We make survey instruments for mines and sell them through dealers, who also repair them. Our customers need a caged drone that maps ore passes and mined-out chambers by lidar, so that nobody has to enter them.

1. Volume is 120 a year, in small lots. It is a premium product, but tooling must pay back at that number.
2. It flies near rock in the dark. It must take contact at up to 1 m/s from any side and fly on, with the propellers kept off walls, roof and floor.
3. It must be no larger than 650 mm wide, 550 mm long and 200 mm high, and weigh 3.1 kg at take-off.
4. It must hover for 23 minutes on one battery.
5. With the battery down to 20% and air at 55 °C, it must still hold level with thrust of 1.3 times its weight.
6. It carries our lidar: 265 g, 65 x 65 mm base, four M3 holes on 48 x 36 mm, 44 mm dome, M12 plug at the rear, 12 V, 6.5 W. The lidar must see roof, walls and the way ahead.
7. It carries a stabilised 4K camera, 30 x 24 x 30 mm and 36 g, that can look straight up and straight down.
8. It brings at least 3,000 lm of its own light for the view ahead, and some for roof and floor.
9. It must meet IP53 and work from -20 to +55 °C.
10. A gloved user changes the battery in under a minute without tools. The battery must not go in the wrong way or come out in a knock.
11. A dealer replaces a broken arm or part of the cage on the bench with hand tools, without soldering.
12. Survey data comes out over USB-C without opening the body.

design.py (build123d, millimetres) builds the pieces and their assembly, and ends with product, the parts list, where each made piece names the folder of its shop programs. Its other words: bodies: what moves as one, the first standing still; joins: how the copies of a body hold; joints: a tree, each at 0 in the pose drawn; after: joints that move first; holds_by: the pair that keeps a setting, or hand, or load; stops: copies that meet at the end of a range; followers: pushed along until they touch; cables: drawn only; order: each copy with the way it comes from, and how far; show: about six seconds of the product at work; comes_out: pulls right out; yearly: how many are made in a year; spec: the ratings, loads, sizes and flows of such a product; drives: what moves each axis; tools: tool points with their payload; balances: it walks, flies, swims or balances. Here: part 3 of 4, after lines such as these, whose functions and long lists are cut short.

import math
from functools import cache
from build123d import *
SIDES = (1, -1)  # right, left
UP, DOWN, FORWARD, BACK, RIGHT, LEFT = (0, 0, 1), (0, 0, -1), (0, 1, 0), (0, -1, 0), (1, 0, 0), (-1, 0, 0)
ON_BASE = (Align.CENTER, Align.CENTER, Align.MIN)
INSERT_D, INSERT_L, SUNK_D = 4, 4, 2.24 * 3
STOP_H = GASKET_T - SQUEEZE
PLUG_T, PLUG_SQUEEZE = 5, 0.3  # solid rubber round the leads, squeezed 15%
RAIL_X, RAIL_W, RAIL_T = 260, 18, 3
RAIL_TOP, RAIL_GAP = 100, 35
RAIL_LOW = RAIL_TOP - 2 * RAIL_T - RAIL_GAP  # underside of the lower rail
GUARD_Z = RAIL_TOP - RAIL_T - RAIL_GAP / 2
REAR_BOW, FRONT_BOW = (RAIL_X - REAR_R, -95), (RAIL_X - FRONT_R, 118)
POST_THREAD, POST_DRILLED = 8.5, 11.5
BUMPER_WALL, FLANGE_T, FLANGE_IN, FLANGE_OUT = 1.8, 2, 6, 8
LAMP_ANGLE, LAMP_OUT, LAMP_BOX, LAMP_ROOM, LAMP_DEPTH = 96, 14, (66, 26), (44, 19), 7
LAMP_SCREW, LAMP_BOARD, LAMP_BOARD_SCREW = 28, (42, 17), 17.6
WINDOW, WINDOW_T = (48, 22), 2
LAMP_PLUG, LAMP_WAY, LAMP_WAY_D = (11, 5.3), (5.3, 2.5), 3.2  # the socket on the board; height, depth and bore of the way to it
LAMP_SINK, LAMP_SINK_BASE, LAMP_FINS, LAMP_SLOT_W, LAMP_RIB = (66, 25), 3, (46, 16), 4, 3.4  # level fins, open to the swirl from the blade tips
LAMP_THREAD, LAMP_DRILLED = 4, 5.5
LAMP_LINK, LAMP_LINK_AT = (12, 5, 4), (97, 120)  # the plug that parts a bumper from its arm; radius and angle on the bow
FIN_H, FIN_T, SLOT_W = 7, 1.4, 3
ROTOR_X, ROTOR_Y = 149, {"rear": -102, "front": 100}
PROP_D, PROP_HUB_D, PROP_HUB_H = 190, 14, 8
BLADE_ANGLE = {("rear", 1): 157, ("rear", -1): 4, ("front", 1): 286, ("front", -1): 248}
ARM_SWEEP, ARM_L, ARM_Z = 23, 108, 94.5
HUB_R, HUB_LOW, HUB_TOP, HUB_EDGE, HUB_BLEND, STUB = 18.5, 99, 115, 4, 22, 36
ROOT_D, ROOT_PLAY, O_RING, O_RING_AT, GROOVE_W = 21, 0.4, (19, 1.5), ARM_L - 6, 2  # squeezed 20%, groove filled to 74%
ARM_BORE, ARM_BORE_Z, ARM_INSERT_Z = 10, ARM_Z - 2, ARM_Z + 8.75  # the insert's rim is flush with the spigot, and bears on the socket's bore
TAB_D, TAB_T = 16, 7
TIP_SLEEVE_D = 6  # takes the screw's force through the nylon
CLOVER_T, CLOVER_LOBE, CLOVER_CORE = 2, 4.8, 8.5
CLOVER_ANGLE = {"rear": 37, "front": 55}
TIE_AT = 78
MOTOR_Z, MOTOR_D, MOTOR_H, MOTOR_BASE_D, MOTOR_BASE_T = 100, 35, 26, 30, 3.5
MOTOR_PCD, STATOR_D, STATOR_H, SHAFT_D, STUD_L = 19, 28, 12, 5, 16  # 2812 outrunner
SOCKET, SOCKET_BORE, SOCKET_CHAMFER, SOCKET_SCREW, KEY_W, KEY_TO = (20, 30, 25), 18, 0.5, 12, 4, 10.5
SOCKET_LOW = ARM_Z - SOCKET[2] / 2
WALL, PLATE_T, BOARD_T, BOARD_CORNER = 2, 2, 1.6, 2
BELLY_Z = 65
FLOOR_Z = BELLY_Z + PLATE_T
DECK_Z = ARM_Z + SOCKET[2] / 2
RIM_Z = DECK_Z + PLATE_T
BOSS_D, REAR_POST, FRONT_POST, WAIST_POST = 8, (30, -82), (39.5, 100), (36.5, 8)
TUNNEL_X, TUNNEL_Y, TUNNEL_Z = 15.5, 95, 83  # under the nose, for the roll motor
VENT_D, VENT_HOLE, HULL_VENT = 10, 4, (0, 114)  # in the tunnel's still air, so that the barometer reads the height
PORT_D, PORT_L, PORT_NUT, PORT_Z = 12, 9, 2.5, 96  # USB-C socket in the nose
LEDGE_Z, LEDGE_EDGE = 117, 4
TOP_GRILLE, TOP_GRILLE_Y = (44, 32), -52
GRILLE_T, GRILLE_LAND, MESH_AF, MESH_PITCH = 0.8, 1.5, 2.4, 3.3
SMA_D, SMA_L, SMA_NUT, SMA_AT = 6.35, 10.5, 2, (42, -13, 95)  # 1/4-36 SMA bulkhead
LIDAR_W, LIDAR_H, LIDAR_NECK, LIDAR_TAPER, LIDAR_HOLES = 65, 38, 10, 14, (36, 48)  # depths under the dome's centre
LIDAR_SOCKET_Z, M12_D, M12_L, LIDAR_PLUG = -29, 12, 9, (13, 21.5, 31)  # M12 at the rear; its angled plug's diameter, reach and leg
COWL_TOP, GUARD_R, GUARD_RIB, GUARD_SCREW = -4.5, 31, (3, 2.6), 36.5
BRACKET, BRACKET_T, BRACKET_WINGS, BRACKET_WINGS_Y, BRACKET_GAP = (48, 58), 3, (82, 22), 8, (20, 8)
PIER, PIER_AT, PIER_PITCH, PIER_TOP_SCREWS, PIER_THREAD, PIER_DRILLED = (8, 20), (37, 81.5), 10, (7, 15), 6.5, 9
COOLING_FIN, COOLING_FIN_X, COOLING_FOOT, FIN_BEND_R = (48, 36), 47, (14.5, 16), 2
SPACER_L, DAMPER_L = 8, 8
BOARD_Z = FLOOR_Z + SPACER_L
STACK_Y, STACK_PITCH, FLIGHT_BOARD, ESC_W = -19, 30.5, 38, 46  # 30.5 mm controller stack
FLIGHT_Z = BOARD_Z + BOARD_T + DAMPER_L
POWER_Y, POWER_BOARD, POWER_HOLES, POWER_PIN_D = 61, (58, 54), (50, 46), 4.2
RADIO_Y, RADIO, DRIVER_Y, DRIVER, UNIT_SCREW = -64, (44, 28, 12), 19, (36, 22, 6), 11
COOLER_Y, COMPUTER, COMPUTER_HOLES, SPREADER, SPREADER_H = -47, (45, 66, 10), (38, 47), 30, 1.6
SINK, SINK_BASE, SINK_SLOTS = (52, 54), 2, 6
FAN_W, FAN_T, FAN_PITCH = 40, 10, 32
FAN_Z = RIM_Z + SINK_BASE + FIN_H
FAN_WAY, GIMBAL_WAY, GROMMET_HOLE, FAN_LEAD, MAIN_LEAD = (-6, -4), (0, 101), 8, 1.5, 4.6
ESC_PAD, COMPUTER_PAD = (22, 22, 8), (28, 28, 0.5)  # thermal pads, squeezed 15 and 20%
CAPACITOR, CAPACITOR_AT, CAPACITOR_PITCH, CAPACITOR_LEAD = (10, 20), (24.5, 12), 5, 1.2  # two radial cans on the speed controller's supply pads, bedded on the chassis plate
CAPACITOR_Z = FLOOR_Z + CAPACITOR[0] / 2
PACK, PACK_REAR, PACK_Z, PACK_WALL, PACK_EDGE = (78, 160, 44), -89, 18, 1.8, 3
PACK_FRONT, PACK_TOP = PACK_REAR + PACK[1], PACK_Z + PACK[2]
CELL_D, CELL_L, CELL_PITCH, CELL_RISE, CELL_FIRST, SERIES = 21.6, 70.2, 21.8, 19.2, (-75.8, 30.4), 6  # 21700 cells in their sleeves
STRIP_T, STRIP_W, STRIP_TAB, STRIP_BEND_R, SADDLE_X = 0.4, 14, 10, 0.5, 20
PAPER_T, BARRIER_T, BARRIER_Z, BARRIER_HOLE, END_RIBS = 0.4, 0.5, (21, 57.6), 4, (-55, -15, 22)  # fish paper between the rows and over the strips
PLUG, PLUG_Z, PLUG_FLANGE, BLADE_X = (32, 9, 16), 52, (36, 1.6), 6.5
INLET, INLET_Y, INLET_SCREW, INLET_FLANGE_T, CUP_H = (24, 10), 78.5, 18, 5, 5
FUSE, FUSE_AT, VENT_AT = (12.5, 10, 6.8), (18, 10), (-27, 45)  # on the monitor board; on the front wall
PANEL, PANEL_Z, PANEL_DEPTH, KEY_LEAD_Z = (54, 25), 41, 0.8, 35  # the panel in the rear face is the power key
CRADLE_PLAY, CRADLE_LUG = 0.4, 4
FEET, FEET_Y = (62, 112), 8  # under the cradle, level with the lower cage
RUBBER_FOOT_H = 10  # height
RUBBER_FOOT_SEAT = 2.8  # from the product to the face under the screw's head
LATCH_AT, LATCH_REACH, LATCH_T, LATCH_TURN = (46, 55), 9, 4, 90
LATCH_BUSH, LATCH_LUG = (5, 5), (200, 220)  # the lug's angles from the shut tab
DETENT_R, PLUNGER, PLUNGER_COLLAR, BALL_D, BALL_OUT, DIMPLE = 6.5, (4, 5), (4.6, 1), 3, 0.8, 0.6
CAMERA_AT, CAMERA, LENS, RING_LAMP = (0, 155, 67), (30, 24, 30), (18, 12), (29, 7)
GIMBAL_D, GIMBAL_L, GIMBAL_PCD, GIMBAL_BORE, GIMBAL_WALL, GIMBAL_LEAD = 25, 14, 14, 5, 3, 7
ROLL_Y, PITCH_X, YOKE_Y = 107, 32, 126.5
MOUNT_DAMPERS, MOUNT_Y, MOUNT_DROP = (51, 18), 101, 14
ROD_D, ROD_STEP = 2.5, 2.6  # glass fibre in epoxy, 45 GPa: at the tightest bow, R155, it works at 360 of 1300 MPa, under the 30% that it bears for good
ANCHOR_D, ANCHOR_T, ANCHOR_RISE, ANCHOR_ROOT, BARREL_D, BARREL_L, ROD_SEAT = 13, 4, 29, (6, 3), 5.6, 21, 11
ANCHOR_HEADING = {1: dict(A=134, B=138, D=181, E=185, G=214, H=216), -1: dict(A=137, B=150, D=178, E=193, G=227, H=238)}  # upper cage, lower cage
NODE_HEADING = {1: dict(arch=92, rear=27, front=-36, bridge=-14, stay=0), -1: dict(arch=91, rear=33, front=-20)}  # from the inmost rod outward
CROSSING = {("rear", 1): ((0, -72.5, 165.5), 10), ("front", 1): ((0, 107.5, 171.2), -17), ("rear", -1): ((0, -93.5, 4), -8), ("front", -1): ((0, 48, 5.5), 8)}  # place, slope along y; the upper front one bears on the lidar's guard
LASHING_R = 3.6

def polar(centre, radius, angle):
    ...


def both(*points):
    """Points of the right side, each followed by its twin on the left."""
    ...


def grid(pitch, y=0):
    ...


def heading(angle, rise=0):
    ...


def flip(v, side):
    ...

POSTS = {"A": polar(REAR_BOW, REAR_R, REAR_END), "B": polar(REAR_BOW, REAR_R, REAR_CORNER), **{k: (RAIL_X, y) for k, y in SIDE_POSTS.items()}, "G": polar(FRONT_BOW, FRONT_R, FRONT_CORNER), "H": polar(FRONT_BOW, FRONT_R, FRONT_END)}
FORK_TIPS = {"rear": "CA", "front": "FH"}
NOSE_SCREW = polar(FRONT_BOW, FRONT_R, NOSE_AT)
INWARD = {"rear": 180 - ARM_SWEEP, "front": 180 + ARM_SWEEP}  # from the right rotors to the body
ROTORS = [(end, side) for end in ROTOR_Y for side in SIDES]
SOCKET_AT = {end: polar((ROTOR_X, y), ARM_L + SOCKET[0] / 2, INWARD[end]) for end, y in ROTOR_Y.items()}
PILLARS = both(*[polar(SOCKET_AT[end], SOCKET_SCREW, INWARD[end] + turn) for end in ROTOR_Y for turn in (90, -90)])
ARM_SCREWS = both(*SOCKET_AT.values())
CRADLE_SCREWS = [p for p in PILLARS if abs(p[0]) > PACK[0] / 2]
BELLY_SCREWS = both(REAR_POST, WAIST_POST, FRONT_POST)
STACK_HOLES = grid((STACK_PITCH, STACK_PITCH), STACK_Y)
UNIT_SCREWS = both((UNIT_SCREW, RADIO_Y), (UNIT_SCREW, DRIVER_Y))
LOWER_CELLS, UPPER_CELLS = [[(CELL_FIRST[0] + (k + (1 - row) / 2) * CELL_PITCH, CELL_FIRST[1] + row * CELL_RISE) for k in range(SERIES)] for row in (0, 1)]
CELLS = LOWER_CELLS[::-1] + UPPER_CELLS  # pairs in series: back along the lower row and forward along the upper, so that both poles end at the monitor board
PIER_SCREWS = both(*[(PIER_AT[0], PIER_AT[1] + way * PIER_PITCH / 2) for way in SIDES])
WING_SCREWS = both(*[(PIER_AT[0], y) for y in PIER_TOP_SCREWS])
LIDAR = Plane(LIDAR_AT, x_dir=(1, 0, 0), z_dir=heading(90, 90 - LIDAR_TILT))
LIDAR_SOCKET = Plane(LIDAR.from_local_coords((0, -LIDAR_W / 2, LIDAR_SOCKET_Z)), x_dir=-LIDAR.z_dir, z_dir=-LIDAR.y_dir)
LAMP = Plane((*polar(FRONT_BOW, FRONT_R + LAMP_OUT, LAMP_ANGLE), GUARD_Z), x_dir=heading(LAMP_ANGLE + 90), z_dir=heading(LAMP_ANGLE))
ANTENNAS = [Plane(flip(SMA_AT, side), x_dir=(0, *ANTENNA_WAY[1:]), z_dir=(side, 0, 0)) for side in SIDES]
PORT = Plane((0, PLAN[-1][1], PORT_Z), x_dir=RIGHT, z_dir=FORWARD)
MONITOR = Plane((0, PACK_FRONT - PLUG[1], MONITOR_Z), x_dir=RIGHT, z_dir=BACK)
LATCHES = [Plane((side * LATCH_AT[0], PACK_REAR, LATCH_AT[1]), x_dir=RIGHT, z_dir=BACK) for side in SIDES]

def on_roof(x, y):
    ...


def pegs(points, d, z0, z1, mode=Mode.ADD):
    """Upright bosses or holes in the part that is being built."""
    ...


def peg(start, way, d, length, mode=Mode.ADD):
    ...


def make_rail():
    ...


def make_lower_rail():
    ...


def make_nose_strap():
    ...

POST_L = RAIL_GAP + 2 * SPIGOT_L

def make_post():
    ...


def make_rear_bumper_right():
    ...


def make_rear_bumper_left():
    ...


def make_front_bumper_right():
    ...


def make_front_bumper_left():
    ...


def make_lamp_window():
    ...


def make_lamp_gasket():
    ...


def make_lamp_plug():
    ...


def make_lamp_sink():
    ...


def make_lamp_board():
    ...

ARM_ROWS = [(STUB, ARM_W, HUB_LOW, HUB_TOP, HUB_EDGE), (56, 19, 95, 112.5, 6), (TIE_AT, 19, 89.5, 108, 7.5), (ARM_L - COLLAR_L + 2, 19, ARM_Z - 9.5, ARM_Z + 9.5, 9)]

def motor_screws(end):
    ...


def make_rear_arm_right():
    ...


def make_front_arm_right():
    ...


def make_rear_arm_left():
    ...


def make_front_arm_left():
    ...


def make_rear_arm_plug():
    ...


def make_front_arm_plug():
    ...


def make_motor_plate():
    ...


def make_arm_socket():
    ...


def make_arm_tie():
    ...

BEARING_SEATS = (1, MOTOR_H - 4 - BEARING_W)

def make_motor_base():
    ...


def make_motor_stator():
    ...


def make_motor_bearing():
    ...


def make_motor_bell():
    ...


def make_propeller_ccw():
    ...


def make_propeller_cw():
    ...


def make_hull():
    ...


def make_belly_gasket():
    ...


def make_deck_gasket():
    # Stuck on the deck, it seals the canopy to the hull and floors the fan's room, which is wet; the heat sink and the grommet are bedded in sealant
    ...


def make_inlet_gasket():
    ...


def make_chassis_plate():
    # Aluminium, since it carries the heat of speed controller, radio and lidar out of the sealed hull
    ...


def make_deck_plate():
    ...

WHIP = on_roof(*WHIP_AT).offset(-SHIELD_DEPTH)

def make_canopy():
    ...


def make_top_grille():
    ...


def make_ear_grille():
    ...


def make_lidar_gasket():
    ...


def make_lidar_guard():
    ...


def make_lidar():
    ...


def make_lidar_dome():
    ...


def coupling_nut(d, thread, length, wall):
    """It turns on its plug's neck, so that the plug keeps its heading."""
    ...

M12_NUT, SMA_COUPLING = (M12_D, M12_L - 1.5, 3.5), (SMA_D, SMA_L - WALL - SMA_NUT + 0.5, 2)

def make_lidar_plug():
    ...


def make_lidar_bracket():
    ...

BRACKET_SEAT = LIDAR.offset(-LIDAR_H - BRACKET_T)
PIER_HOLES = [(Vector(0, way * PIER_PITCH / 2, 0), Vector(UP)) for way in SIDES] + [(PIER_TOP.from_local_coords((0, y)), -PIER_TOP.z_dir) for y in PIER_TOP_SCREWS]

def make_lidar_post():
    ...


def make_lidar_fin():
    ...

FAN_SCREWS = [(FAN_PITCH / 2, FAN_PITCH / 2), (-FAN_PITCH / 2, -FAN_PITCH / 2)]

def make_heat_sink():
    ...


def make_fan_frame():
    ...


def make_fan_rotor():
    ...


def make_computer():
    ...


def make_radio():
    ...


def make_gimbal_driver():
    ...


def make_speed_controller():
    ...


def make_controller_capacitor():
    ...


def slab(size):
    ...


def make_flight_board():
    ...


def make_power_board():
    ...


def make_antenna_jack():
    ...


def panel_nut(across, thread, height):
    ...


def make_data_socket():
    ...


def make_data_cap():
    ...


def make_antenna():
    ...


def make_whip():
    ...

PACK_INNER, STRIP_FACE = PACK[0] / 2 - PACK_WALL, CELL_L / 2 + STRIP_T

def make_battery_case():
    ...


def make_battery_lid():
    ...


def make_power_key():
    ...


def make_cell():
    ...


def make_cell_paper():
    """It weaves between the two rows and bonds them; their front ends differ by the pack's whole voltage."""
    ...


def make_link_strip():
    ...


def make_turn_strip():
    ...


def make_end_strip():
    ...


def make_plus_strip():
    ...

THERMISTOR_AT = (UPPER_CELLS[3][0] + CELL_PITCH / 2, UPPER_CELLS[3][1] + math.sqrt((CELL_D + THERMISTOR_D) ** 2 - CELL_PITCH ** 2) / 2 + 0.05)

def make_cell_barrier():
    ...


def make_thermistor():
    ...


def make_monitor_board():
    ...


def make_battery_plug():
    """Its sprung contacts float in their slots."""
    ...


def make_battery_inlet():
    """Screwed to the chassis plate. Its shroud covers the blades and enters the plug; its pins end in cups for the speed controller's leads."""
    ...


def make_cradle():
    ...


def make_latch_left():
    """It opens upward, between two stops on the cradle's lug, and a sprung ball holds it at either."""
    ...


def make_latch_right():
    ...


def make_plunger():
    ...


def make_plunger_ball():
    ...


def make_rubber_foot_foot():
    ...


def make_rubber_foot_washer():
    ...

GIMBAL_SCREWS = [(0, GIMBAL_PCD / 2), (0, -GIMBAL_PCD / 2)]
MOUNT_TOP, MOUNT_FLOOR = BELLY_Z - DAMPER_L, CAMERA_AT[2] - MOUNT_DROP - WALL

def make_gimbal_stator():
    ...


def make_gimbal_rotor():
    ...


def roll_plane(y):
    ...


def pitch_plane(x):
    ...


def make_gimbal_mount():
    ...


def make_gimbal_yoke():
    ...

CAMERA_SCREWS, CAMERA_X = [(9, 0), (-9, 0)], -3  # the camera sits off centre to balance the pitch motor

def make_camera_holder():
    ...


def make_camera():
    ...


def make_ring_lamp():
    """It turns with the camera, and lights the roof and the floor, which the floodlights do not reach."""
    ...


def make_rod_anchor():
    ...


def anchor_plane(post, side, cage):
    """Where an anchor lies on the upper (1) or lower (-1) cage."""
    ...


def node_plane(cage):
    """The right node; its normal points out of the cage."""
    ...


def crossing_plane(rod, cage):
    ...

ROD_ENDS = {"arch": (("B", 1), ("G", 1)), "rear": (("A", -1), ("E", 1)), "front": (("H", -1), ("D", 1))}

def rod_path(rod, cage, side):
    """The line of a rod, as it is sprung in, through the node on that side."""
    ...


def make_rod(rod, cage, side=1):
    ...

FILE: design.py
def lashing(angles):
    """Cord wound round a stack of rods, which cross at these angles."""
    height = ROD_STEP * (len(angles) - 1)
    with BuildPart() as knot:
        pegs([(0, 0)], 2 * LASHING_R, -2.3, height + 2.3)
        fillet(knot.edges().filter_by(GeomType.CIRCLE), 1.5)
        for k, angle in enumerate(angles):
            peg(heading(angle) * -LASHING_R + (0, 0, k * ROD_STEP), heading(angle), ROD_D + 0.05, 2 * LASHING_R, Mode.SUBTRACT)
    return knot.part


def make_node_lashing(cage, side):
    return lashing([cage * side * a for a in NODE_HEADING[cage].values()])


def make_crossing_lashing():
    return lashing([45, -45])


# ---------------------------------------------------------------- standard parts


@cache
def button_screw(d, length):
    """ISO 7380."""
    head, high, key = {2.5: (4.7, 1.4, 1.5), 3: (5.7, 1.65, 2)}[d]
    with BuildPart() as screw:
        with BuildSketch(Plane.XZ):
            with BuildLine():
                Polyline((key * 0.65, high), (0, high), (0, -length), (d / 2 - 0.3, -length), (d / 2, 0.3 - length), (d / 2, 0), (head / 2, 0), (head / 2, 0.25))
                RadiusArc((head / 2, 0.25), (key * 0.65, high), -head / 2)
            make_face()
        revolve(axis=Axis.Z)
        with BuildSketch(Plane.XY.offset(high)):
            RegularPolygon(key / 2, 6, major_radius=False)
        extrude(amount=-1, mode=Mode.SUBTRACT)
    return screw.part


@cache
def sunk_screw(length):
    """ISO 10642, M3."""
    with BuildPart() as screw:
        with BuildSketch(Plane.XZ):
            Polygon((0, 0), (0, -length), (1.2, -length), (1.5, 0.3 - length), (1.5, 1.5 - SUNK_D / 2), (SUNK_D / 2, 0), align=None)
        revolve(axis=Axis.Z)
        with BuildSketch():
            RegularPolygon(1, 6, major_radius=False)
        extrude(amount=-1.1, mode=Mode.SUBTRACT)
    return screw.part


@cache
def cap_screw(length):
    """ISO 4762, M2."""
    with BuildPart() as screw:
        Cylinder(1.9, 2, align=ON_BASE)
        pegs([(0, 0)], 2, -length, 0)
        with BuildSketch(Plane.XY.offset(2)):
            RegularPolygon(0.75, 6, major_radius=False)
        extrude(amount=-1.1, mode=Mode.SUBTRACT)
    return screw.part


def make_tapping_screw():
    with BuildPart() as screw:
        with BuildSketch(Plane.XZ):
            Polygon((0, -6.5), (0.2, -6.5), (1.1, -4.74), (1.1, 0), (2.1, 0), (2.1, 1.06), (1.4, 1.83), (0, 1.83), align=None)
        revolve(axis=Axis.Z)
    return screw.part


def sleeve(d, bore, z0, z1):
    with BuildPart() as ring:
        pegs([(0, 0)], d, z0, z1)
        pegs([(0, 0)], bore, z0, z1, Mode.SUBTRACT)
    return ring.part


def make_o_ring():
    with BuildPart() as ring:
        Torus(sum(O_RING) / 2, O_RING[1] / 2)
    return ring.part


def make_vent():
    with BuildPart() as vent:
        Cylinder(VENT_D / 2, 0.3, align=ON_BASE)
    return vent.part


def make_propeller_nut():
    with BuildPart() as nut:
        with BuildSketch():
            RegularPolygon(4, 6, major_radius=False)
        extrude(amount=4.7)
        pegs([(0, 0)], 7, 4.7, 6.2)
        pegs([(0, 0)], SHAFT_D, 0, 6.2, Mode.SUBTRACT)
    return nut.part


def make_damper(stud=0):
    """Rubber mount with M3 in the top, and M3 or a stud below."""
    with BuildPart() as damper:
        Cylinder(3.5, DAMPER_L, align=ON_BASE)
        pegs([(0, 0)], 3, DAMPER_L - 3.8, DAMPER_L, Mode.SUBTRACT)
        if stud:
            pegs([(0, 0)], 3, -stud, 0)
        else:
            pegs([(0, 0)], 3, 0, 3.8, Mode.SUBTRACT)
    return damper.part


def make_grommet():
    with BuildPart() as grommet:
        pegs([(0, 0)], GROMMET_HOLE + 3, -1.2, 0)
        pegs([(0, 0)], GROMMET_HOLE, 0, PLATE_T)
        pegs([(0, 0)], GROMMET_HOLE + 3, PLATE_T, PLATE_T + 1.2)
        pegs([(0, 0)], GROMMET_HOLE - 2.5, -1.2, PLATE_T + 1.2, Mode.SUBTRACT)
    return grommet.part


# ---------------------------------------------------------------- places


def upright(points, z):
    return [Pos(x, y, z) for x, y in points]


def inverted(points, z):
    return [Pos(x, y, z) * Rot(180, 0, 0) for x, y in points]


def on_plane(plane, points, z=0, turned=False):
    return [plane.location * place for place in (inverted if turned else upright)(points, z)]


def sided(plane, side):
    """A plane of the right side, or its twin on the left."""
    return Plane(flip(plane.origin, side), x_dir=flip(plane.x_dir, side) * side, z_dir=flip(plane.z_dir, side))


def rotor_at(end, side, z):
    return Pos(side * ROTOR_X, ROTOR_Y[end], z)


def motor_at(end, side):
    return rotor_at(end, side, MOTOR_Z) * Rot(0, 0, side * CLOVER_ANGLE[end]) * Rot(180, 0, 0)


def arm_point(end, side, distance, z, across=0):
    return flip(Vector(ROTOR_X, ROTOR_Y[end], z) + heading(INWARD[end]) * distance + heading(INWARD[end] + 90) * across, side)


def on_arm(end, side, distance, z):
    return Plane(arm_point(end, side, distance, z), x_dir=UP, z_dir=flip(heading(INWARD[end]), side)).location


def tie_at(end, side):
    _, _, low, top, _ = next(row for row in ARM_ROWS if row[0] == TIE_AT)
    return sided(Plane(arm_point(end, 1, TIE_AT, (low + top) / 2), x_dir=heading(INWARD[end] + 90), z_dir=heading(INWARD[end], -13)), side).location


def strip_at(y, z, side):
    return Plane.YZ.location * Pos(y, z, CELL_L / 2 if side > 0 else -STRIP_FACE)


def pole_at(row):
    return Plane((STRIP_FACE, row[-2][0] - STRIP_W / 2, row[0][1]), x_dir=FORWARD, z_dir=LEFT).location


def anchor_head(post, side, cage):
    return anchor_plane(post, side, cage).offset(ANCHOR_T).location


def posts(names):
    return both(*[POSTS[k] for k in names])


PROP_Z = MOTOR_Z - MOTOR_H - PROP_HUB_H / 2
CCW, CW = [("rear", -1), ("front", 1)], [("rear", 1), ("front", -1)]
LAMPS = [sided(LAMP, side) for side in SIDES]
LAMP_SEATS = [lamp.offset(-STOP_H) for lamp in LAMPS]
LAMP_WAYS = [Plane(flip(LAMP.from_local_coords((LAMP_BOX[0] / 2, side * LAMP_WAY[0], LAMP_WAY[1])), side), x_dir=UP, z_dir=-flip(LAMP.x_dir, side)) for side in SIDES]
ANCHORS = [(post, side, cage) for cage in SIDES for post in ANCHOR_HEADING[cage] for side in SIDES]
TIP_ANCHORS = [(post, side, cage) for post, side, cage in ANCHORS if cage > 0 and post in "AH"]
RAIL_ANCHORS = [anchor for anchor in ANCHORS if anchor not in TIP_ANCHORS]
LINK = Plane((*polar(FRONT_BOW, *LAMP_LINK_AT), RAIL_TOP - RAIL_T - FLANGE_T), x_dir=heading(LAMP_LINK_AT[1]), z_dir=DOWN)
LINK_STRIPS = [(0, -1), (1, 1), (3, 1), (4, -1)]  # first of the two pairs that each joins, and its side
CAMERA_BACK = Plane((CAMERA_X, CAMERA_AT[1] - CAMERA[1] / 2, CAMERA_AT[2]), x_dir=(-1, 0, 0), z_dir=(0, 1, 0))
GIMBAL_MOTORS = [roll_plane(ROLL_Y), pitch_plane(PITCH_X)]
ARM_MOUTH, WASHER_T = ARM_L + SOCKET[0], 0.8
SPACERS = STACK_HOLES + grid(POWER_HOLES, POWER_Y)

if __name__ == "__main__":
    rail, lower_rail, post, anchor = make_rail(), make_lower_rail(), make_post(), make_rod_anchor()
    socket, plate, tie, nut = make_arm_socket(), make_motor_plate(), make_arm_tie(), make_propeller_nut()
    base, stator, bearing, bell = make_motor_base(), make_motor_stator(), make_motor_bearing(), make_motor_bell()
    clockwise, cell, link_strip, barrier, ear = make_propeller_cw(), make_cell(), make_link_strip(), make_cell_barrier(), make_ear_grille()
    window, lamp_gasket, lamp_sink, lamp_board, link = make_lamp_window(), make_lamp_gasket(), make_lamp_sink(), make_lamp_board(), slab(LAMP_LINK)
    jack, antenna, gimbal_stator, gimbal_rotor = make_antenna_jack(), make_antenna(), make_gimbal_stator(), make_gimbal_rotor()
    jack_nut, antenna_nut, o_ring = panel_nut(8, SMA_D, SMA_NUT), coupling_nut(10, *SMA_COUPLING), make_o_ring()
    rear_plug, front_plug, lamp_plug, pier, fin = make_rear_arm_plug(), make_front_arm_plug(), make_lamp_plug(), make_lidar_post(), make_lidar_fin()
    insert, spacer, tip_sleeve = sleeve(INSERT_D, 3, -INSERT_L, 0), sleeve(6, 3, 0, SPACER_L), sleeve(TIP_SLEEVE_D, 3.2, 0, TAB_T)
    washer, tapping, grommet, vent, crossing = sleeve(9, 3.2, 0, WASHER_T), make_tapping_screw(), make_grommet(), make_vent(), make_crossing_lashing()
    damper, stud_damper, bush, wave = make_damper(), make_damper(5), sleeve(LATCH_BUSH[0], 3.2, 0, LATCH_BUSH[1]), sleeve(8.5, 5.3, LATCH_T, LATCH_BUSH[1])
    plunger, ball, foot, foot_washer = make_plunger(), make_plunger_ball(), make_rubber_foot_foot(), make_rubber_foot_washer()
    assembly = Compound(children=[
        Pos() * make_hull(),  # Hull-1
        Pos() * make_canopy(),  # Canopy-1
        Pos(0, 0, DECK_Z) * make_deck_plate(),  # Deck plate-1
        Pos(0, 0, BELLY_Z) * make_chassis_plate(),  # Chassis plate-1
        Pos(0, 0, FLOOR_Z) * make_belly_gasket(),  # Belly gasket-1
        Pos(0, 0, RIM_Z) * make_deck_gasket(),  # Deck gasket-1
        Pos(0, INLET_Y, FLOOR_Z) * make_inlet_gasket(),  # Inlet gasket-1
        on_roof(0, TOP_GRILLE_Y).offset(-GRILLE_T).location * make_top_grille(),  # Top grille-1
        Pos(0, 0, LEDGE_Z - GRILLE_T) * ear,  # Ear grille-1
        Pos(0, 0, LEDGE_Z) * Rot(0, 180, 0) * ear,  # Ear grille-2
        *[p * insert for p in upright(PILLARS, SOCKET_LOW) + upright(both(REAR_POST), DECK_Z) + upright(both(FRONT_POST), RIM_Z)],  # Top insert
        *[p * insert for p in inverted(BELLY_SCREWS + CRADLE_SCREWS, FLOOR_Z)],  # Belly insert
        *[p * sunk_screw(30) for p in upright(PILLARS[:4], RIM_Z)],  # Rear socket screw
        *[p * button_screw(3, 30) for p in upright(PILLARS[4:], RIM_Z)],  # Front socket screw
        *[p * sunk_screw(10) for p in upright(ARM_SCREWS[:2], RIM_Z)],  # Rear arm screw
        *[p * button_screw(3, 10) for p in upright(ARM_SCREWS[2:], RIM_Z)],  # Front arm screw
        *[p * button_screw(3, 10) for p in upright(both(REAR_POST), RIM_Z + 4)],  # Rear canopy screw
        *[p * button_screw(3, 8) for p in upright(both(FRONT_POST), RIM_Z + 4)],  # Front canopy screw
        *[p * button_screw(3, 8) for p in inverted(BELLY_SCREWS, BELLY_Z)],  # Belly screw
        *[p * grommet for p in upright([FAN_WAY], DECK_Z) + upright([GIMBAL_WAY], TUNNEL_Z)],  # Grommet
        Pos(*HULL_VENT, TUNNEL_Z + WALL) * vent,  # Hull vent-1
        PORT.offset(-WALL).location * make_data_socket(),  # Data socket-1
        PORT.location * panel_nut(PORT_D + 3, PORT_D, PORT_NUT),  # Data nut-1

        PORT.offset(-WALL).location * make_data_cap(),  # Data cap-1
        rotor_at("rear", 1, 0) * make_rear_arm_right(),  # Rear arm right-1
        rotor_at("rear", -1, 0) * make_rear_arm_left(),  # Rear arm left-1
        rotor_at("front", 1, 0) * make_front_arm_right(),  # Front arm right-1
        rotor_at("front", -1, 0) * make_front_arm_left(),  # Front arm left-1
        *[Plane(flip((*SOCKET_AT[end], ARM_Z), side), x_dir=DOWN, z_dir=-flip(heading(INWARD[end]), side)).location * socket for end, side in ROTORS],  # Arm socket
        *[p * insert for p in upright(ARM_SCREWS, ARM_INSERT_Z)],  # Arm insert
        *[on_arm(*r, O_RING_AT, ARM_Z) * o_ring for r in ROTORS],  # Arm O-ring
        *[on_arm("rear", side, ARM_MOUTH - PLUG_T, ARM_BORE_Z) * rear_plug for side in SIDES],  # Rear arm plug
        *[on_arm("front", side, ARM_MOUTH - PLUG_T, ARM_BORE_Z) * front_plug for side in SIDES],  # Front arm plug
        *[tie_at(*r) * tie for r in ROTORS],  # Arm tie
        *[Pos(*flip((*POSTS[k], RAIL_TOP), side)) * tip_sleeve for end, side in ROTORS for k in FORK_TIPS[end]],  # Tip sleeve
        *[rotor_at(end, side, HUB_TOP) * Rot(0, 0, side * CLOVER_ANGLE[end]) * plate for end, side in ROTORS],  # Motor plate
        *[rotor_at(end, side, HUB_TOP + CLOVER_T) * Pos(side * x, y) * button_screw(3, 20) for end, side in ROTORS for x, y in motor_screws(end)],  # Motor screw
        *[motor_at(*r) * base for r in ROTORS],  # Motor base
        *[motor_at(*r) * stator for r in ROTORS],  # Motor stator
        *[motor_at(*r) * Pos(0, 0, z) * bearing for r in ROTORS for z in BEARING_SEATS],  # Motor bearing
        *[motor_at(*r) * bell for r in ROTORS],  # Motor bell
        *[rotor_at(*r, PROP_Z) * Rot(0, 0, BLADE_ANGLE[r]) * make_propeller_ccw() for r in CCW],  # Propeller CCW
        *[rotor_at(*r, PROP_Z) * Rot(0, 0, BLADE_ANGLE[r]) * clockwise for r in CW],  # Propeller CW
        *[rotor_at(*r, PROP_Z - PROP_HUB_H / 2) * Rot(180, 0, 0) * nut for r in ROTORS],  # Propeller nut
        *[p * rail for p in (Pos(0, 0, RAIL_TOP - RAIL_T), Pos(0, 0, RAIL_TOP) * Rot(0, 180, 0))],  # Rail
        *[p * lower_rail for p in (Pos(0, 0, RAIL_LOW), Pos(0, 0, RAIL_LOW + RAIL_T) * Rot(0, 180, 0))],  # Lower rail
        *[p * post for p in upright(posts(POSTS), GUARD_Z - POST_L / 2)],  # Post
        Pos(0, NOSE_SCREW[1], RAIL_TOP) * make_nose_strap(),  # Nose strap-1
        *[p * insert for p in upright(both(NOSE_SCREW), RAIL_TOP - RAIL_T)],  # Nose insert
        *[p * button_screw(3, 10) for p in upright(both(NOSE_SCREW), RAIL_TOP + RAIL_T)],  # Nose screw
        Pos() * make_rear_bumper_right(),  # Rear bumper right-1
        Pos() * make_rear_bumper_left(),  # Rear bumper left-1
        Pos() * make_front_bumper_right(),  # Front bumper right-1
        Pos() * make_front_bumper_left(),  # Front bumper left-1
        *[anchor_head(*a) * button_screw(3, 20) for a in TIP_ANCHORS],  # Tip screw
        *[p * washer for p in upright(posts("CF"), RAIL_TOP + TAB_T) + inverted(posts("CF"), RAIL_LOW)],  # Fork washer
        *[p * button_screw(3, 16) for p in upright(posts("CF"), RAIL_TOP + TAB_T + WASHER_T)],  # Fork screw
        *[anchor_head(*a) * button_screw(3, 12) for a in RAIL_ANCHORS],  # Anchor screw
        *[p * button_screw(3, 10) for p in inverted(posts("CF"), RAIL_LOW - WASHER_T)],  # Rail screw
        *[lamp.offset(LAMP_DEPTH - WINDOW_T).location * window for lamp in LAMPS],  # Lamp window
        *[seat.location * lamp_gasket for seat in LAMP_SEATS],  # Lamp gasket
        *[way.location * lamp_plug for way in LAMP_WAYS],  # Lamp plug
        *[sided(LINK, side).location * link for side in SIDES],  # Lamp connector
        *[seat.location * Rot(180, 0, 0) * lamp_sink for seat in LAMP_SEATS],  # Lamp sink
        *[seat.location * Rot(0, 0, 90 - 90 * side) * lamp_board for seat, side in zip(LAMP_SEATS, SIDES)],  # Lamp board
        *[p * cap_screw(5) for lamp in LAMP_SEATS for p in on_plane(lamp, both((LAMP_BOARD_SCREW, 0)), BOARD_T)],  # Lamp board screw
        *[p * insert for lamp in LAMP_SEATS for p in on_plane(lamp, both((LAMP_SCREW, 0)), 0, True)],  # Lamp insert
        *[p * button_screw(3, 8) for lamp in LAMP_SEATS for p in on_plane(lamp, both((LAMP_SCREW, 0)), -LAMP_SINK_BASE, True)],  # Lamp screw
        *[anchor_plane(*a).location * anchor for a in ANCHORS],  # Rod anchor
        Pos() * make_rod("arch", 1, 1),  # Upper arch rod right-1
        Pos() * make_rod("arch", 1, -1),  # Upper arch rod left-1
        Pos() * make_rod("rear", 1, 1),  # Upper rear rod right-1
        Pos() * make_rod("rear", 1, -1),  # Upper rear rod left-1
        Pos() * make_rod("front", 1, 1),  # Upper front rod right-1
        Pos() * make_rod("front", 1, -1),  # Upper front rod left-1
        Pos() * make_rod("arch", -1, 1),  # Lower arch rod right-1
        Pos() * make_rod("arch", -1, -1),  # Lower arch rod left-1
        Pos() * make_rod("rear", -1, 1),  # Lower rear rod right-1
        Pos() * make_rod("rear", -1, -1),  # Lower rear rod left-1
        Pos() * make_rod("front", -1, 1),  # Lower front rod right-1
        Pos() * make_rod("front", -1, -1),  # Lower front rod left-1
        Pos() * make_rod("bridge", 1),  # Bridge rod-1
        Pos() * make_rod("stay", 1),  # Stay rod-1
        sided(node_plane(1), 1).location * make_node_lashing(1, 1),  # Upper lashing right-1
        sided(node_plane(1), -1).location * make_node_lashing(1, -1),  # Upper lashing left-1
        sided(node_plane(-1), 1).location * make_node_lashing(-1, 1),  # Lower lashing right-1
        sided(node_plane(-1), -1).location * make_node_lashing(-1, -1),  # Lower lashing left-1
        *[crossing_plane(rod, cage).offset(-ROD_STEP / 2).location * Rot(0, 0, 90 * ((rod == "rear") != (cage > 0))) * crossing for rod, cage in CROSSING],  # Crossing lashing
        LIDAR.location * make_lidar(),  # Lidar-1
        LIDAR.location * make_lidar_dome(),  # Lidar dome-1
        LIDAR.offset(-LIDAR_NECK).location * make_lidar_gasket(),  # Lidar gasket-1
        LIDAR.location * make_lidar_guard(),  # Lidar guard-1
        *[p * tapping for p in on_plane(LIDAR, both((GUARD_SCREW, 0)), COWL_TOP + WALL)],  # Guard screw
        LIDAR_SOCKET.offset(2).location * make_lidar_plug(),  # Lidar plug-1
        LIDAR_SOCKET.offset(2).location * coupling_nut(LIDAR_PLUG[0] + 1.5, *M12_NUT),  # Lidar plug nut-1
        BRACKET_SEAT.location * make_lidar_bracket(),  # Lidar bracket-1
        *[p * button_screw(3, 6) for p in on_plane(BRACKET_SEAT, grid(LIDAR_HOLES), 0, True)],  # Lidar screw
        *[p * button_screw(3, 8) for p in on_plane(BRACKET_SEAT, WING_SCREWS, BRACKET_T)],  # Bracket screw
        *[p * pier for p in upright(both(PIER_AT), FLOOR_Z)],  # Lidar post
        *[Plane((side * (COOLING_FIN_X - COOLING_FOOT[0]), PIER_AT[1], BELLY_Z), x_dir=(side, 0, 0), z_dir=DOWN).location * fin for side in SIDES],  # Lidar fin
        *[p * button_screw(3, 8) for p in inverted(PIER_SCREWS, BELLY_Z - PLATE_T)],  # Fin screw
        Pos(0, COOLER_Y, DECK_Z) * make_computer(),  # Computer-1
        Pos(0, COOLER_Y, DECK_Z + SPREADER_H) * slab(COMPUTER_PAD),  # Computer pad-1
        Pos(0, COOLER_Y, RIM_Z) * make_heat_sink(),  # Heat sink-1
        *[p * button_screw(2.5, 8) for p in upright(grid(COMPUTER_HOLES, COOLER_Y), RIM_Z + SINK_BASE)],  # Computer screw
        Pos(0, COOLER_Y, FAN_Z) * make_fan_frame(),  # Fan frame-1
        Pos(0, COOLER_Y, FAN_Z) * make_fan_rotor(),  # Fan rotor-1
        *[Pos(0, COOLER_Y) * p * button_screw(3, 16) for p in upright(FAN_SCREWS, FAN_Z + FAN_T)],  # Fan screw
        *[p * spacer for p in upright(SPACERS, FLOOR_Z)],  # Board spacer
        *[p * button_screw(3, 6) for p in inverted(SPACERS + UNIT_SCREWS, BELLY_Z)],  # Floor screw
        Pos(0, STACK_Y, BOARD_Z) * make_speed_controller(),  # Speed controller-1
        Pos(0, STACK_Y, FLOOR_Z) * slab(ESC_PAD),  # Controller pad-1
        *[Plane((x, y, CAPACITOR_Z), z_dir=FORWARD).location * make_controller_capacitor() for x, y in both(CAPACITOR_AT)],  # Controller capacitor
        *[p * stud_damper for p in upright(STACK_HOLES, BOARD_Z + BOARD_T)],  # Board damper
        Pos(0, STACK_Y, FLIGHT_Z) * make_flight_board(),  # Flight board-1
        Pos(0, POWER_Y, BOARD_Z) * make_power_board(),  # Power board-1
        *[p * button_screw(3, 5) for p in upright(STACK_HOLES, FLIGHT_Z + BOARD_T) + upright(grid(POWER_HOLES, POWER_Y), BOARD_Z + BOARD_T)],  # Board screw
        Pos(0, INLET_Y, PLUG_Z) * make_battery_inlet(),  # Battery inlet-1
        *[p * button_screw(3, 6) for p in upright(both((INLET_SCREW, INLET_Y)), FLOOR_Z)],  # Inlet screw
        Pos(0, RADIO_Y, FLOOR_Z) * make_radio(),  # Radio-1
        Pos(0, DRIVER_Y, FLOOR_Z) * make_gimbal_driver(),  # Gimbal driver-1
        *[p * jack for p in [a.offset(-WALL).location for a in [*ANTENNAS, WHIP]]],  # Antenna jack
        *[a.location * jack_nut for a in [*ANTENNAS, WHIP]],  # Jack nut
        *[a.offset(SMA_NUT).location * antenna for a in ANTENNAS],  # Antenna
        *[a.offset(SMA_NUT).location * antenna_nut for a in ANTENNAS],  # Antenna nut
        WHIP.offset(SMA_NUT).location * make_whip(),  # Whip-1
        WHIP.offset(SMA_NUT).location * coupling_nut(9, *SMA_COUPLING),  # Whip nut-1
        *[p * damper for p in upright(grid(MOUNT_DAMPERS, MOUNT_Y), MOUNT_TOP)],  # Gimbal damper
        *[p * button_screw(3, 5) for p in upright(grid(MOUNT_DAMPERS, MOUNT_Y), FLOOR_Z)],  # Damper screw
        *[p * button_screw(3, 8) for p in inverted(grid(MOUNT_DAMPERS, MOUNT_Y), MOUNT_FLOOR)],  # Mount screw
        Pos() * make_gimbal_mount(),  # Gimbal mount-1
        *[m.location * gimbal_stator for m in GIMBAL_MOTORS],  # Gimbal stator
        *[m.location * gimbal_rotor for m in GIMBAL_MOTORS],  # Gimbal rotor
        *[p * cap_screw(6) for m in GIMBAL_MOTORS for p in on_plane(m, GIMBAL_SCREWS, -GIMBAL_WALL, True) + on_plane(m, GIMBAL_SCREWS, GIMBAL_L + GIMBAL_WALL)],  # Gimbal screw
        Pos() * make_gimbal_yoke(),  # Gimbal yoke-1
        Pos() * make_camera_holder(),  # Camera holder-1
        CAMERA_BACK.location * make_camera(),  # Camera-1
        CAMERA_BACK.offset(CAMERA[1]).location * make_ring_lamp(),  # Ring lamp-1
        *[p * cap_screw(6) for p in on_plane(CAMERA_BACK, CAMERA_SCREWS, -GIMBAL_WALL, True)],  # Camera screw
        Pos() * make_cradle(),  # Cradle-1
        *[p * button_screw(3, 12) for p in inverted(CRADLE_SCREWS, BELLY_Z - CRADLE_LUG)],  # Cradle screw
        *[p * insert for p in inverted(grid(FEET, FEET_Y), RUBBER_FOOT_H)],  # Foot insert
        *[p * foot for p in upright(grid(FEET, FEET_Y), RUBBER_FOOT_H)],  # Foot
        *[p * foot_washer for p in upright(grid(FEET, FEET_Y), RUBBER_FOOT_H)],  # Foot washer
        *[p * button_screw(3, 8) for p in inverted(grid(FEET, FEET_Y), RUBBER_FOOT_H - RUBBER_FOOT_SEAT)],  # Foot screw
        *[p.location * insert for p in LATCHES],  # Latch insert
        *[p.location * Pos(0, DETENT_R) * plunger for p in LATCHES],  # Latch plunger
        *[p.location * Pos(0, DETENT_R, DIMPLE - BALL_D / 2) * ball for p in LATCHES],  # Latch ball
        LATCHES[0].location * make_latch_right(),  # Latch right-1
        LATCHES[1].location * make_latch_left(),  # Latch left-1
        *[p.location * bush for p in LATCHES],  # Latch bush
        *[p.location * wave for p in LATCHES],  # Latch spring
        *[p.offset(LATCH_BUSH[1]).location * washer for p in LATCHES],  # Latch washer
        *[p.offset(LATCH_BUSH[1] + WASHER_T).location * button_screw(3, 10) for p in LATCHES],  # Latch screw
        Pos() * make_battery_case(),  # Battery case-1
        Pos() * make_battery_lid(),  # Battery lid-1
        *[Pos(0, y, z) * Rot(0, 90 if k // 2 % 2 else -90, 0) * cell for k, (y, z) in enumerate(CELLS)],  # Cell
        Pos() * make_cell_paper(),  # Cell paper-1
        *[strip_at((CELLS[2 * k][0] + CELLS[2 * k + 3][0]) / 2, CELLS[2 * k][1], side) * link_strip for k, side in LINK_STRIPS],  # Link strip
        strip_at(*LOWER_CELLS[0], -1) * make_turn_strip(),  # Turn strip-1
        pole_at(LOWER_CELLS) * make_end_strip(),  # End strip-1
        pole_at(UPPER_CELLS) * make_plus_strip(),  # Plus strip-1
        *[Plane.YZ.offset(x).location * barrier for x in (STRIP_FACE, -STRIP_FACE - BARRIER_T)],  # Cell barrier
        Pos(0, *THERMISTOR_AT) * Rot(0, 90, 0) * make_thermistor(),  # Cell thermistor-1
        MONITOR.location * make_monitor_board(),  # Monitor board-1
        Pos(0, PACK_FRONT, PLUG_Z) * make_battery_plug(),  # Battery plug-1
        MONITOR.location * Pos(*FUSE_AT, BOARD_T) * slab(FUSE),  # Pack fuse-1
        Pos(VENT_AT[0], PACK_FRONT - PACK_WALL, VENT_AT[1]) * Rot(90, 0, 0) * vent,  # Pack vent-1
        Pos(0, PACK_REAR + PANEL_DEPTH, PANEL_Z) * Rot(90, 0, 0) * make_power_key(),  # Power key-1
    ])


# ---------------------------------------------------------------- product


def copies(name, count, first=1):
    return [f"{name}-{k}" for k in range(first, first + count)]


def made(folder, material, finish, **more):
    return {"folder": folder, "material": material, "finish": finish, **more}


def bought(name, material, finish, grams, **more):
    return {"bought": name, "material": material, "finish": finish, "grams": grams, **more}


def threads(d, points, z0, z1, male=False):
    pitch = {2: 0.4, 2.5: 0.45, 3: 0.5, 5: 0.8, SMA_D: 0.706, 12: 1}[d]
    return [{"male": male, "d": d, "pitch": pitch, "from": [x, y, z0], "to": [x, y, z1]} for x, y in points]


def put(names, way=None, travel=30, **more):
    step = {"put": [names] if isinstance(names, str) else names, **more}
    return {**step, "from": list(Vector(way).normalized()), "travel": travel} if way is not None else step


def group(name, *steps):
    return {"group": name, "steps": list(steps)}


def cable(d, colour, *corners, bend=6):
    """A lead through corners, each rounded to bend diameters, or as widely as its legs allow. A body's name among them fixes what follows to that body."""
    body, points = "frame", []
    for corner in corners:
        if isinstance(corner, str):
            body = corner
        else:
            points.append((body, Vector(corner)))
    legs = [b - a for (_, a), (_, b) in zip(points, points[1:])]
    turns = [0, *[math.tan(math.radians(a.get_angle(b)) / 2) for a, b in zip(legs, legs[1:])], 0]
    through = [(*points[0], legs[0])]
    for k, (body, corner) in enumerate(points[1:-1], 1):
        radius = min(bend * d, *[(legs[n].length - 0.5) / (turns[n] + turns[n + 1]) for n in (k - 1, k)])
        through += [(body, corner + leg.normalized() * (way * radius * turns[k]), leg) for way, leg in ((-1, legs[k - 1]), (1, legs[k]))]
    through.append((*points[-1], legs[-1]))
    return {"d": d, "finish": f"{colour} rubber", "through": [[body, list(at), list(way.normalized())] for body, at, way in through]}


AXIS = [(0, 0)]
HAND = {1: "right", -1: "left"}
CAGE = {1: "Upper", -1: "Lower"}
RODS = [(rod, cage, side) for cage in SIDES for rod in ROD_ENDS for side in SIDES]
MOTOR = "brushless outrunner motor 2812, 1050 KV, 6S, 44 A, shaft 5"
GIMBAL_MOTOR = "brushless gimbal motor 2204, 12 V, hollow shaft, with magnetic encoder"
LIDAR_UNIT = "360 degree dome lidar, 70 m, with inertial sensor, 12 V 6.5 W"
FAN = "axial fan with brushless motor, 40 x 40 x 10, 12 V 1 W, 11 m3/h, IP55"
BLADE_ANTENNA, WHIP_ANTENNA = "elbowed blade antenna, 2.4 GHz, SMA plug with coupling nut", "angled whip antenna, 433 MHz, SMA plug with coupling nut"
ANGLED_PLUG, DATA_PORT = "moulded angled plug M12 x 1, 12 poles, with coupling nut, on its cable", "sealed USB-C panel socket, M12 x 1, with nut and screw cap, on its cable"
RUBBER_FOOT, BALL_PLUNGER = "rubber foot 15 x 10, screw hole M3, 5 kg", "smooth ball plunger with collar, 4 x 5, ball 3, travel 0.8, spring 2.5 to 6 N"
CARBON, GLOSS, MATT = "#24252b paint", "#111114 paint", "#1c1c1e plastic"
LAMINATE, ALUMINIUM, SHEET = "phenolic laminate", "aluminium 6061-T6", "aluminium 5052-H32"


def rod_name(rod, cage, side):
    return f"{CAGE[cage]} {rod} rod {HAND[side]}"


def rod_piece(*key):
    length = round(rod_path(*key).length)
    return bought(f"pultruded glass-fibre and epoxy rod {ROD_D} x {length}, black", "glass fibre", MATT, round(length * 0.0098, 1), flexible=True)


def anchor_name(post, side, cage):
    return f"Rod anchor-{ANCHORS.index((post, side, cage)) + 1}"


def arm_name(end, side):
    return f"{end.capitalize()} arm {HAND[side]}-1"


def arm_plug_name(end, side):
    return f"{end.capitalize()} arm plug-{SIDES.index(side) + 1}"


def propeller_name(rotor):
    return f"Propeller CCW-{CCW.index(rotor) + 1}" if rotor in CCW else f"Propeller CW-{CW.index(rotor) + 1}"


def rotor_name(end, side):
    return f"rotor {end} {HAND[side]}"


def anchor_screw(anchor):
    return f"Tip screw-{TIP_ANCHORS.index(anchor) + 1}" if anchor in TIP_ANCHORS else f"Anchor screw-{RAIL_ANCHORS.index(anchor) + 1}"


def thread_along(d, start, way, length, male=False):
    return [{**threads(d, AXIS, 0, length, male)[0], "from": list(Vector(start)), "to": list(Vector(start) + Vector(way) * length)}]


# Screws that go into metal get medium threadlocker, and those in the fan's room sealant under the head
SCREWS = {
    "ISO7380 M3x5": ["Board screw", "Damper screw"], "ISO7380 M3x6": ["Floor screw", "Lidar screw", "Inlet screw"],
    "ISO7380 M3x8": ["Front canopy screw", "Belly screw", "Lamp screw", "Bracket screw", "Fin screw", "Mount screw", "Foot screw"],
    "ISO7380 M3x10": ["Rear canopy screw", "Front arm screw", "Latch screw", "Rail screw", "Nose screw"],
    "ISO7380 M3x12": ["Anchor screw", "Cradle screw"], "ISO7380 M3x16": ["Fork screw", "Fan screw"],
    "ISO7380 M3x20": ["Motor screw", "Tip screw"], "ISO7380 M3x30": ["Front socket screw"], "ISO7380 M2.5x8": ["Computer screw"],
    "ISO10642 M3x10": ["Rear arm screw"], "ISO10642 M3x30": ["Rear socket screw"],
    "ISO4762 M2x5": ["Lamp board screw"], "ISO4762 M2x6": ["Gimbal screw", "Camera screw"], "TAPPING 2.2x6.5": ["Guard screw"],
}
BLACK_SCREWS = ["Motor screw", "Guard screw", "Latch screw", "Front canopy screw", "Rear canopy screw"]
FITTINGS = {"INSERT M3x4": ["Top insert", "Belly insert", "Arm insert", "Lamp insert", "Latch insert", "Foot insert", "Nose insert"], "ISO7040 M5": ["Propeller nut"], "ORING 19x1.5": ["Arm O-ring"]}
pieces = {
    "Hull": made("hull", "PA12", GLOSS),
    "Canopy": made("canopy", "PA12", GLOSS),
    "Deck plate": made("deck_plate", LAMINATE, MATT),
    "Chassis plate": made("chassis_plate", SHEET, "black anodised"),
    **{name: made(name.lower().replace(" ", "_"), "foam", "black rubber") for name in ("Belly gasket", "Deck gasket", "Inlet gasket", "Lidar gasket", "Lamp gasket")},
    **{name: made(name.lower().replace(" ", "_"), "silicone", "black rubber") for name in ("Rear arm plug", "Front arm plug", "Lamp plug")},
    "Top grille": made("top_grille", SHEET, "#26262b anodised"),
    "Ear grille": made("ear_grille", SHEET, "#26262b anodised"),
    **{arm_name(end, side)[:-2]: made(f"{end}_arm_{HAND[side]}", "PA12", CARBON) for end, side in ROTORS},
    **{f"{end.capitalize()} bumper {HAND[side]}": made(f"{end}_bumper_{HAND[side]}", "PA12", GLOSS) for end, side in ROTORS},
    "Arm socket": made("arm_socket", ALUMINIUM, "black anodised"),
    "Motor plate": made("motor_plate", SHEET, "black anodised"),
    "Rail": made("rail", LAMINATE, "#565963 plastic"),
    "Lower rail": made("lower_rail", LAMINATE, "#565963 plastic"),
    "Post": made("post", ALUMINIUM, "#b5321e anodised", threads=threads(3, AXIS, 0, POST_THREAD) + threads(3, AXIS, POST_L, POST_L - POST_THREAD)),
    "Nose strap": made("nose_strap", "FR4", MATT),
    "Rod anchor": made("rod_anchor", "PA6-GF30", "#2c2c31 plastic"),
    "Lamp window": made("lamp_window", "acrylic", "clear"),
    "Lamp sink": made("lamp_sink", ALUMINIUM, "black anodised", threads=threads(2, both((LAMP_BOARD_SCREW, 0)), 0, LAMP_THREAD)),
    "Lamp board": made("lamp_board", "FR4", "white plastic"),
    "Lidar guard": made("lidar_guard", "PA12", MATT),
    "Lidar bracket": made("lidar_bracket", SHEET, "black anodised"),
    "Lidar post": made("lidar_post", ALUMINIUM, "plain aluminium", threads=[thread for at, way in PIER_HOLES for thread in thread_along(3, at, way, PIER_THREAD)]),
    "Lidar fin": made("lidar_fin", SHEET, "black anodised"),
    "Heat sink": made("heat_sink", ALUMINIUM, "black anodised", threads=threads(3, FAN_SCREWS, SINK_BASE + FIN_H, 0)),
    "Flight board": made("flight_board", "FR4", "green plastic"),
    "Power board": made("power_board", "FR4", "green plastic"),
    "Monitor board": made("monitor_board", "FR4", "green plastic"),
    "Gimbal mount": made("gimbal_mount", "PA12", MATT),
    "Gimbal yoke": made("gimbal_yoke", "PA12", MATT),
    "Camera holder": made("camera_holder", "PA12", MATT),
    "Cradle": made("cradle", "PA12", MATT),
    **{f"Latch {hand}": made(f"latch_{hand}", "PA12", "#2c2c31 plastic") for hand in HAND.values()},
    "Battery case": made("battery_case", "PA12", "#26272a plastic"),
    "Battery lid": made("battery_lid", "PA12", "#26272a plastic"),
    **{name: made(name.lower().replace(" ", "_"), "copper", "copper") for name in ("Link strip", "Turn strip", "End strip", "Plus strip")},
    "Cell barrier": made("cell_barrier", "card", "#4f6f66 plastic"),
    **{name: {"bought": size, "material": "stainless steel 304", "finish": "blackened steel" if name in BLACK_SCREWS else "stainless steel"} for size, names in SCREWS.items() for name in names},
    **{name: {"bought": size} for size, names in FITTINGS.items() for name in names},
    **{rod_name(*key): rod_piece(*key) for key in RODS},
    "Bridge rod": rod_piece("bridge", 1, 1),
    "Stay rod": rod_piece("stay", 1, 1),
    **{name: bought("aramid lashing cord 0.5 mm", "aramid cord", MATT, 0.3) for name in ["Crossing lashing", *[f"{CAGE[cage]} lashing {HAND[side]}" for cage in SIDES for side in SIDES]]},
    **{name: bought("large plain washer ISO 7093 M3, 3.2 x 9 x 0.8", "stainless steel", "blackened steel", 0.35) for name in ("Latch washer", "Fork washer")},
    "Tip sleeve": bought("aluminium spacer sleeve 6 x 3.2 x 7", "aluminium", "black anodised", 0.38),
    "Latch plunger": bought(BALL_PLUNGER, "stainless steel", "stainless steel", 0.25),
    "Latch ball": bought(BALL_PLUNGER, "hardened stainless steel", "stainless steel", 0.11),
    "Foot": bought(RUBBER_FOOT, "rubber", "black rubber", 1.53),
    "Foot washer": bought(RUBBER_FOOT, "zinc steel", "zinc steel", 0.37),
    "Latch bush": bought("spacer sleeve 5 x 3.2 x 5", "stainless steel", "stainless steel", 0.46),
    "Latch spring": bought("wave spring washer 5.3 x 8.5 x 0.15, free height 1.6, 15 N at 1.0", "stainless spring steel", "blackened steel", 0.05, flexible=True),
    "Arm tie": bought("cable tie 2.5 x 100, nylon, 80 N", "nylon", MATT, 0.2, flexible=True),
    "Grommet": bought("rubber grommet for an 8 mm hole, 8 x 5.5, 2 mm panel", "rubber", "black rubber", 0.3),
    "Motor base": bought(MOTOR, "aluminium 7075", "black anodised", 8.5, threads=threads(3, [polar((0, 0), MOTOR_PCD / 2, 90 * k) for k in range(4)], 0, MOTOR_BASE_T)),
    "Motor stator": bought(MOTOR, "copper on silicon steel", "copper", 35),
    "Motor bearing": bought(MOTOR, "bearing steel", "steel", 1.8),
    "Motor bell": bought(MOTOR, "aluminium and steel", "#303034 anodised", 30, threads=threads(SHAFT_D, AXIS, MOTOR_H + 4, MOTOR_H + STUD_L, True)),
    "Propeller CCW": bought("three-blade propeller 7.5 x 4, anticlockwise, bore 5", "glass-filled nylon", "#454b59 plastic", 9),
    "Propeller CW": bought("three-blade propeller 7.5 x 4, clockwise, bore 5", "glass-filled nylon", "#454b59 plastic", 9),
    "Lidar": bought(LIDAR_UNIT, "aluminium", "dark grey paint", 245, threads=threads(3, grid(LIDAR_HOLES), -LIDAR_H, 5 - LIDAR_H) + thread_along(M12_D, (0, -LIDAR_W / 2, LIDAR_SOCKET_Z), BACK, M12_L, True)),
    "Lidar plug": bought(ANGLED_PLUG, "TPU", MATT, 6),
    "Lidar plug nut": bought(ANGLED_PLUG, "nickel-plated brass", "nickel", 5, threads=threads(M12_D, AXIS, 0, M12_NUT[1])),
    "Data socket": bought(DATA_PORT, "nylon", MATT, 3, threads=threads(PORT_D, AXIS, 0, PORT_L, True)),
    "Data nut": bought(DATA_PORT, "nylon", MATT, 0.3, threads=threads(PORT_D, AXIS, 0, PORT_NUT)),
    "Data cap": bought(DATA_PORT, "nylon", MATT, 0.7, threads=threads(PORT_D, AXIS, WALL + PORT_NUT, PORT_L + 1)),
    "Lidar dome": bought(LIDAR_UNIT, "coated polycarbonate", "#060a1c paint", 20),
    "Computer": bought("cased single-board computer, 8 cores, Ethernet, 12 V 12 W", "aluminium", "grey anodised", 60, threads=threads(2.5, grid(COMPUTER_HOLES), 0, -6)),
    "Fan frame": bought(FAN, "pbt, glass-filled", "black plastic", 9.9),
    "Fan rotor": bought(FAN, "pbt, glass-filled, on a steel ring magnet", "dark grey plastic", 6.8),
    "Speed controller": bought("four-channel brushless speed controller, 6S, 4 x 45 A, 30.5 mm holes", "FR4", "black plastic", 18),
    "Controller capacitor": bought("hybrid polymer capacitor 680 uF 35 V, 8 milliohm, 6 A ripple, 125 C, radial 10 x 20, sleeved", "aluminium", "black plastic", 2.5),
    "Radio": bought("digital radio link, 2.4 GHz video and 433 MHz control, 9 to 28 V, 4 W", "aluminium", "grey anodised", 34, threads=threads(3, both((UNIT_SCREW, 0)), 0, 5)),
    "Gimbal driver": bought("two-axis brushless gimbal controller, 8 to 26 V, 2 x 1.5 A", "aluminium", "blue anodised", 10, threads=threads(3, both((UNIT_SCREW, 0)), 0, 5)),
    "Antenna jack": bought("SMA bulkhead jack, with sealing ring and MMCX socket behind", "brass", "gold", 2.5, threads=threads(SMA_D, AXIS, 1.4, SMA_L, True)),
    "Jack nut": bought("panel nut 1/4-36, 8 across flats", "brass", "blackened steel", 0.4, threads=threads(SMA_D, AXIS, 0, SMA_NUT)),
    "Controller pad": bought("self-adhesive thermal gap pad 22 x 22 x 8, 6 W/mK", "silicone", "grey rubber", 12),
    "Computer pad": bought("self-adhesive thermal gap pad 28 x 28 x 0.5, 6 W/mK", "silicone", "grey rubber", 1.2),
    "Antenna": bought(BLADE_ANTENNA, "ABS", MATT, 9),
    "Antenna nut": bought(BLADE_ANTENNA, "brass", "blackened steel", 3, threads=threads(SMA_D, AXIS, 0, SMA_COUPLING[1])),
    "Whip": bought(WHIP_ANTENNA, "coated steel wire", "#3a3a40 plastic", 3.5),
    "Whip nut": bought(WHIP_ANTENNA, "brass", "blackened steel", 2.5, threads=threads(SMA_D, AXIS, 0, SMA_COUPLING[1])),
    "Board spacer": bought("aluminium round spacer M3 x 8, threaded, outside 6", "aluminium", "plain aluminium", 0.48, threads=threads(3, AXIS, 0, SPACER_L)),
    "Board damper": bought("vibration mount 7 x 8 M3, stud and tapped hole", "rubber on steel ends", "black rubber", 1, threads=threads(3, AXIS, DAMPER_L, DAMPER_L - 3.8) + threads(3, AXIS, 0, -5, True)),
    "Gimbal damper": bought("vibration mount 7 x 8 M3, two tapped holes", "rubber on steel ends", "black rubber", 0.9, threads=threads(3, AXIS, DAMPER_L, DAMPER_L - 3.8) + threads(3, AXIS, 0, 3.8)),
    "Gimbal stator": bought(GIMBAL_MOTOR, "aluminium and copper", "black anodised", 13, threads=threads(2, GIMBAL_SCREWS, 0, 3.8)),
    "Gimbal rotor": bought(GIMBAL_MOTOR, "aluminium and steel", "grey anodised", 10, threads=threads(2, GIMBAL_SCREWS, GIMBAL_L, GIMBAL_L - 3.8)),
    "Camera": bought("sealed 4K camera with lens, 5 V 2 W", "aluminium", "black anodised", 36, threads=threads(2, CAMERA_SCREWS, 0, 4)),
    "Ring lamp": bought("sealed LED ring lamp for an 18 mm lens, 5 V 2 W, 250 lm", "aluminium", "black anodised", 5),

    "Lamp connector": bought("sealed two-pole wire-to-wire connector, 3 A, crimp contacts, mated", "nylon", MATT, 0.4),
    "Cell": bought("tabless lithium-ion cell 21700, 3.6 V 5.0 Ah, 70 A, 7 milliohm, with insulating ring", "steel can", "#3f7fbf plastic", 70),
    "Cell paper": bought("fish paper 0.4, adhesive on both sides, cut from a roll 70 wide", "paper", "#4f6f66 plastic", 4.5, flexible=True),
    "Cell thermistor": bought("NTC thermistor bead, 10 k, on two leads", "epoxy", "black plastic", 0.1),
    "Power key": bought("self-adhesive membrane push switch, one key, 30 V 50 mA", "polyester", "#26272a plastic", 1),
    "Battery plug": bought("shrouded blade battery connector, female, board mounting, 150 A, with two signal pins", "nylon and copper alloy", "yellow plastic", 12),
    "Pack fuse": bought("high-current fuse 125 A 75 V, surface mounting, 12.5 x 10 x 6.8", "ceramic and tinned copper", "black plastic", 2),
    **{name: bought("self-adhesive vent membrane, 10 across", "acrylic on nylon fleece", "white plastic", 0.02) for name in ("Pack vent", "Hull vent")},
    "Battery inlet": bought("shrouded blade battery connector, male, flanged, 150 A, with two signal pins", "nylon and copper alloy", "yellow plastic", 18, threads=threads(3, both((INLET_SCREW, 0)), BELLY_Z - PLUG_Z, BELLY_Z - PLUG_Z - INLET_FLANGE_T)),
}

CELL_NAMES = copies("Cell", len(CELLS))
STRIPS = {"End strip-1": CELL_NAMES[:2], "Plus strip-1": CELL_NAMES[-2:], "Turn strip-1": CELL_NAMES[4:8], **{f"Link strip-{n}": CELL_NAMES[2 * k:2 * k + 4] for n, (k, _) in enumerate(LINK_STRIPS, 1)}}  # and the cells of each
STRIPS_ON = {1: ["End strip-1", "Plus strip-1", "Link strip-2", "Link strip-3"], -1: ["Turn strip-1", "Link strip-1", "Link strip-4"]}

bodies = {
    "frame": ["Hull-1"],
    **{rotor_name(*r): [f"Motor bell-{k}", propeller_name(r), f"Propeller nut-{k}"] for k, r in enumerate(ROTORS, 1)},
    "yoke": ["Gimbal rotor-1", "Gimbal yoke-1", "Gimbal stator-2", *copies("Gimbal screw", 4, 3)],
    "camera": ["Gimbal rotor-2", "Camera holder-1", "Camera-1", "Ring lamp-1", *copies("Gimbal screw", 2, 7), *copies("Camera screw", 2)],
    "battery": ["Battery case-1", "Battery lid-1", "Battery plug-1", "Pack fuse-1", "Pack vent-1", "Monitor board-1", "Power key-1", "Cell paper-1", "Cell thermistor-1", *copies("Cell barrier", 2), *CELL_NAMES, *STRIPS],
    **{f"latch {hand}": [f"Latch {hand}-1"] for hand in HAND.values()},
    **{f"detent {hand}": [f"Latch ball-{k}"] for k, hand in enumerate(HAND.values(), 1)},
    "fan": ["Fan rotor-1"],
}
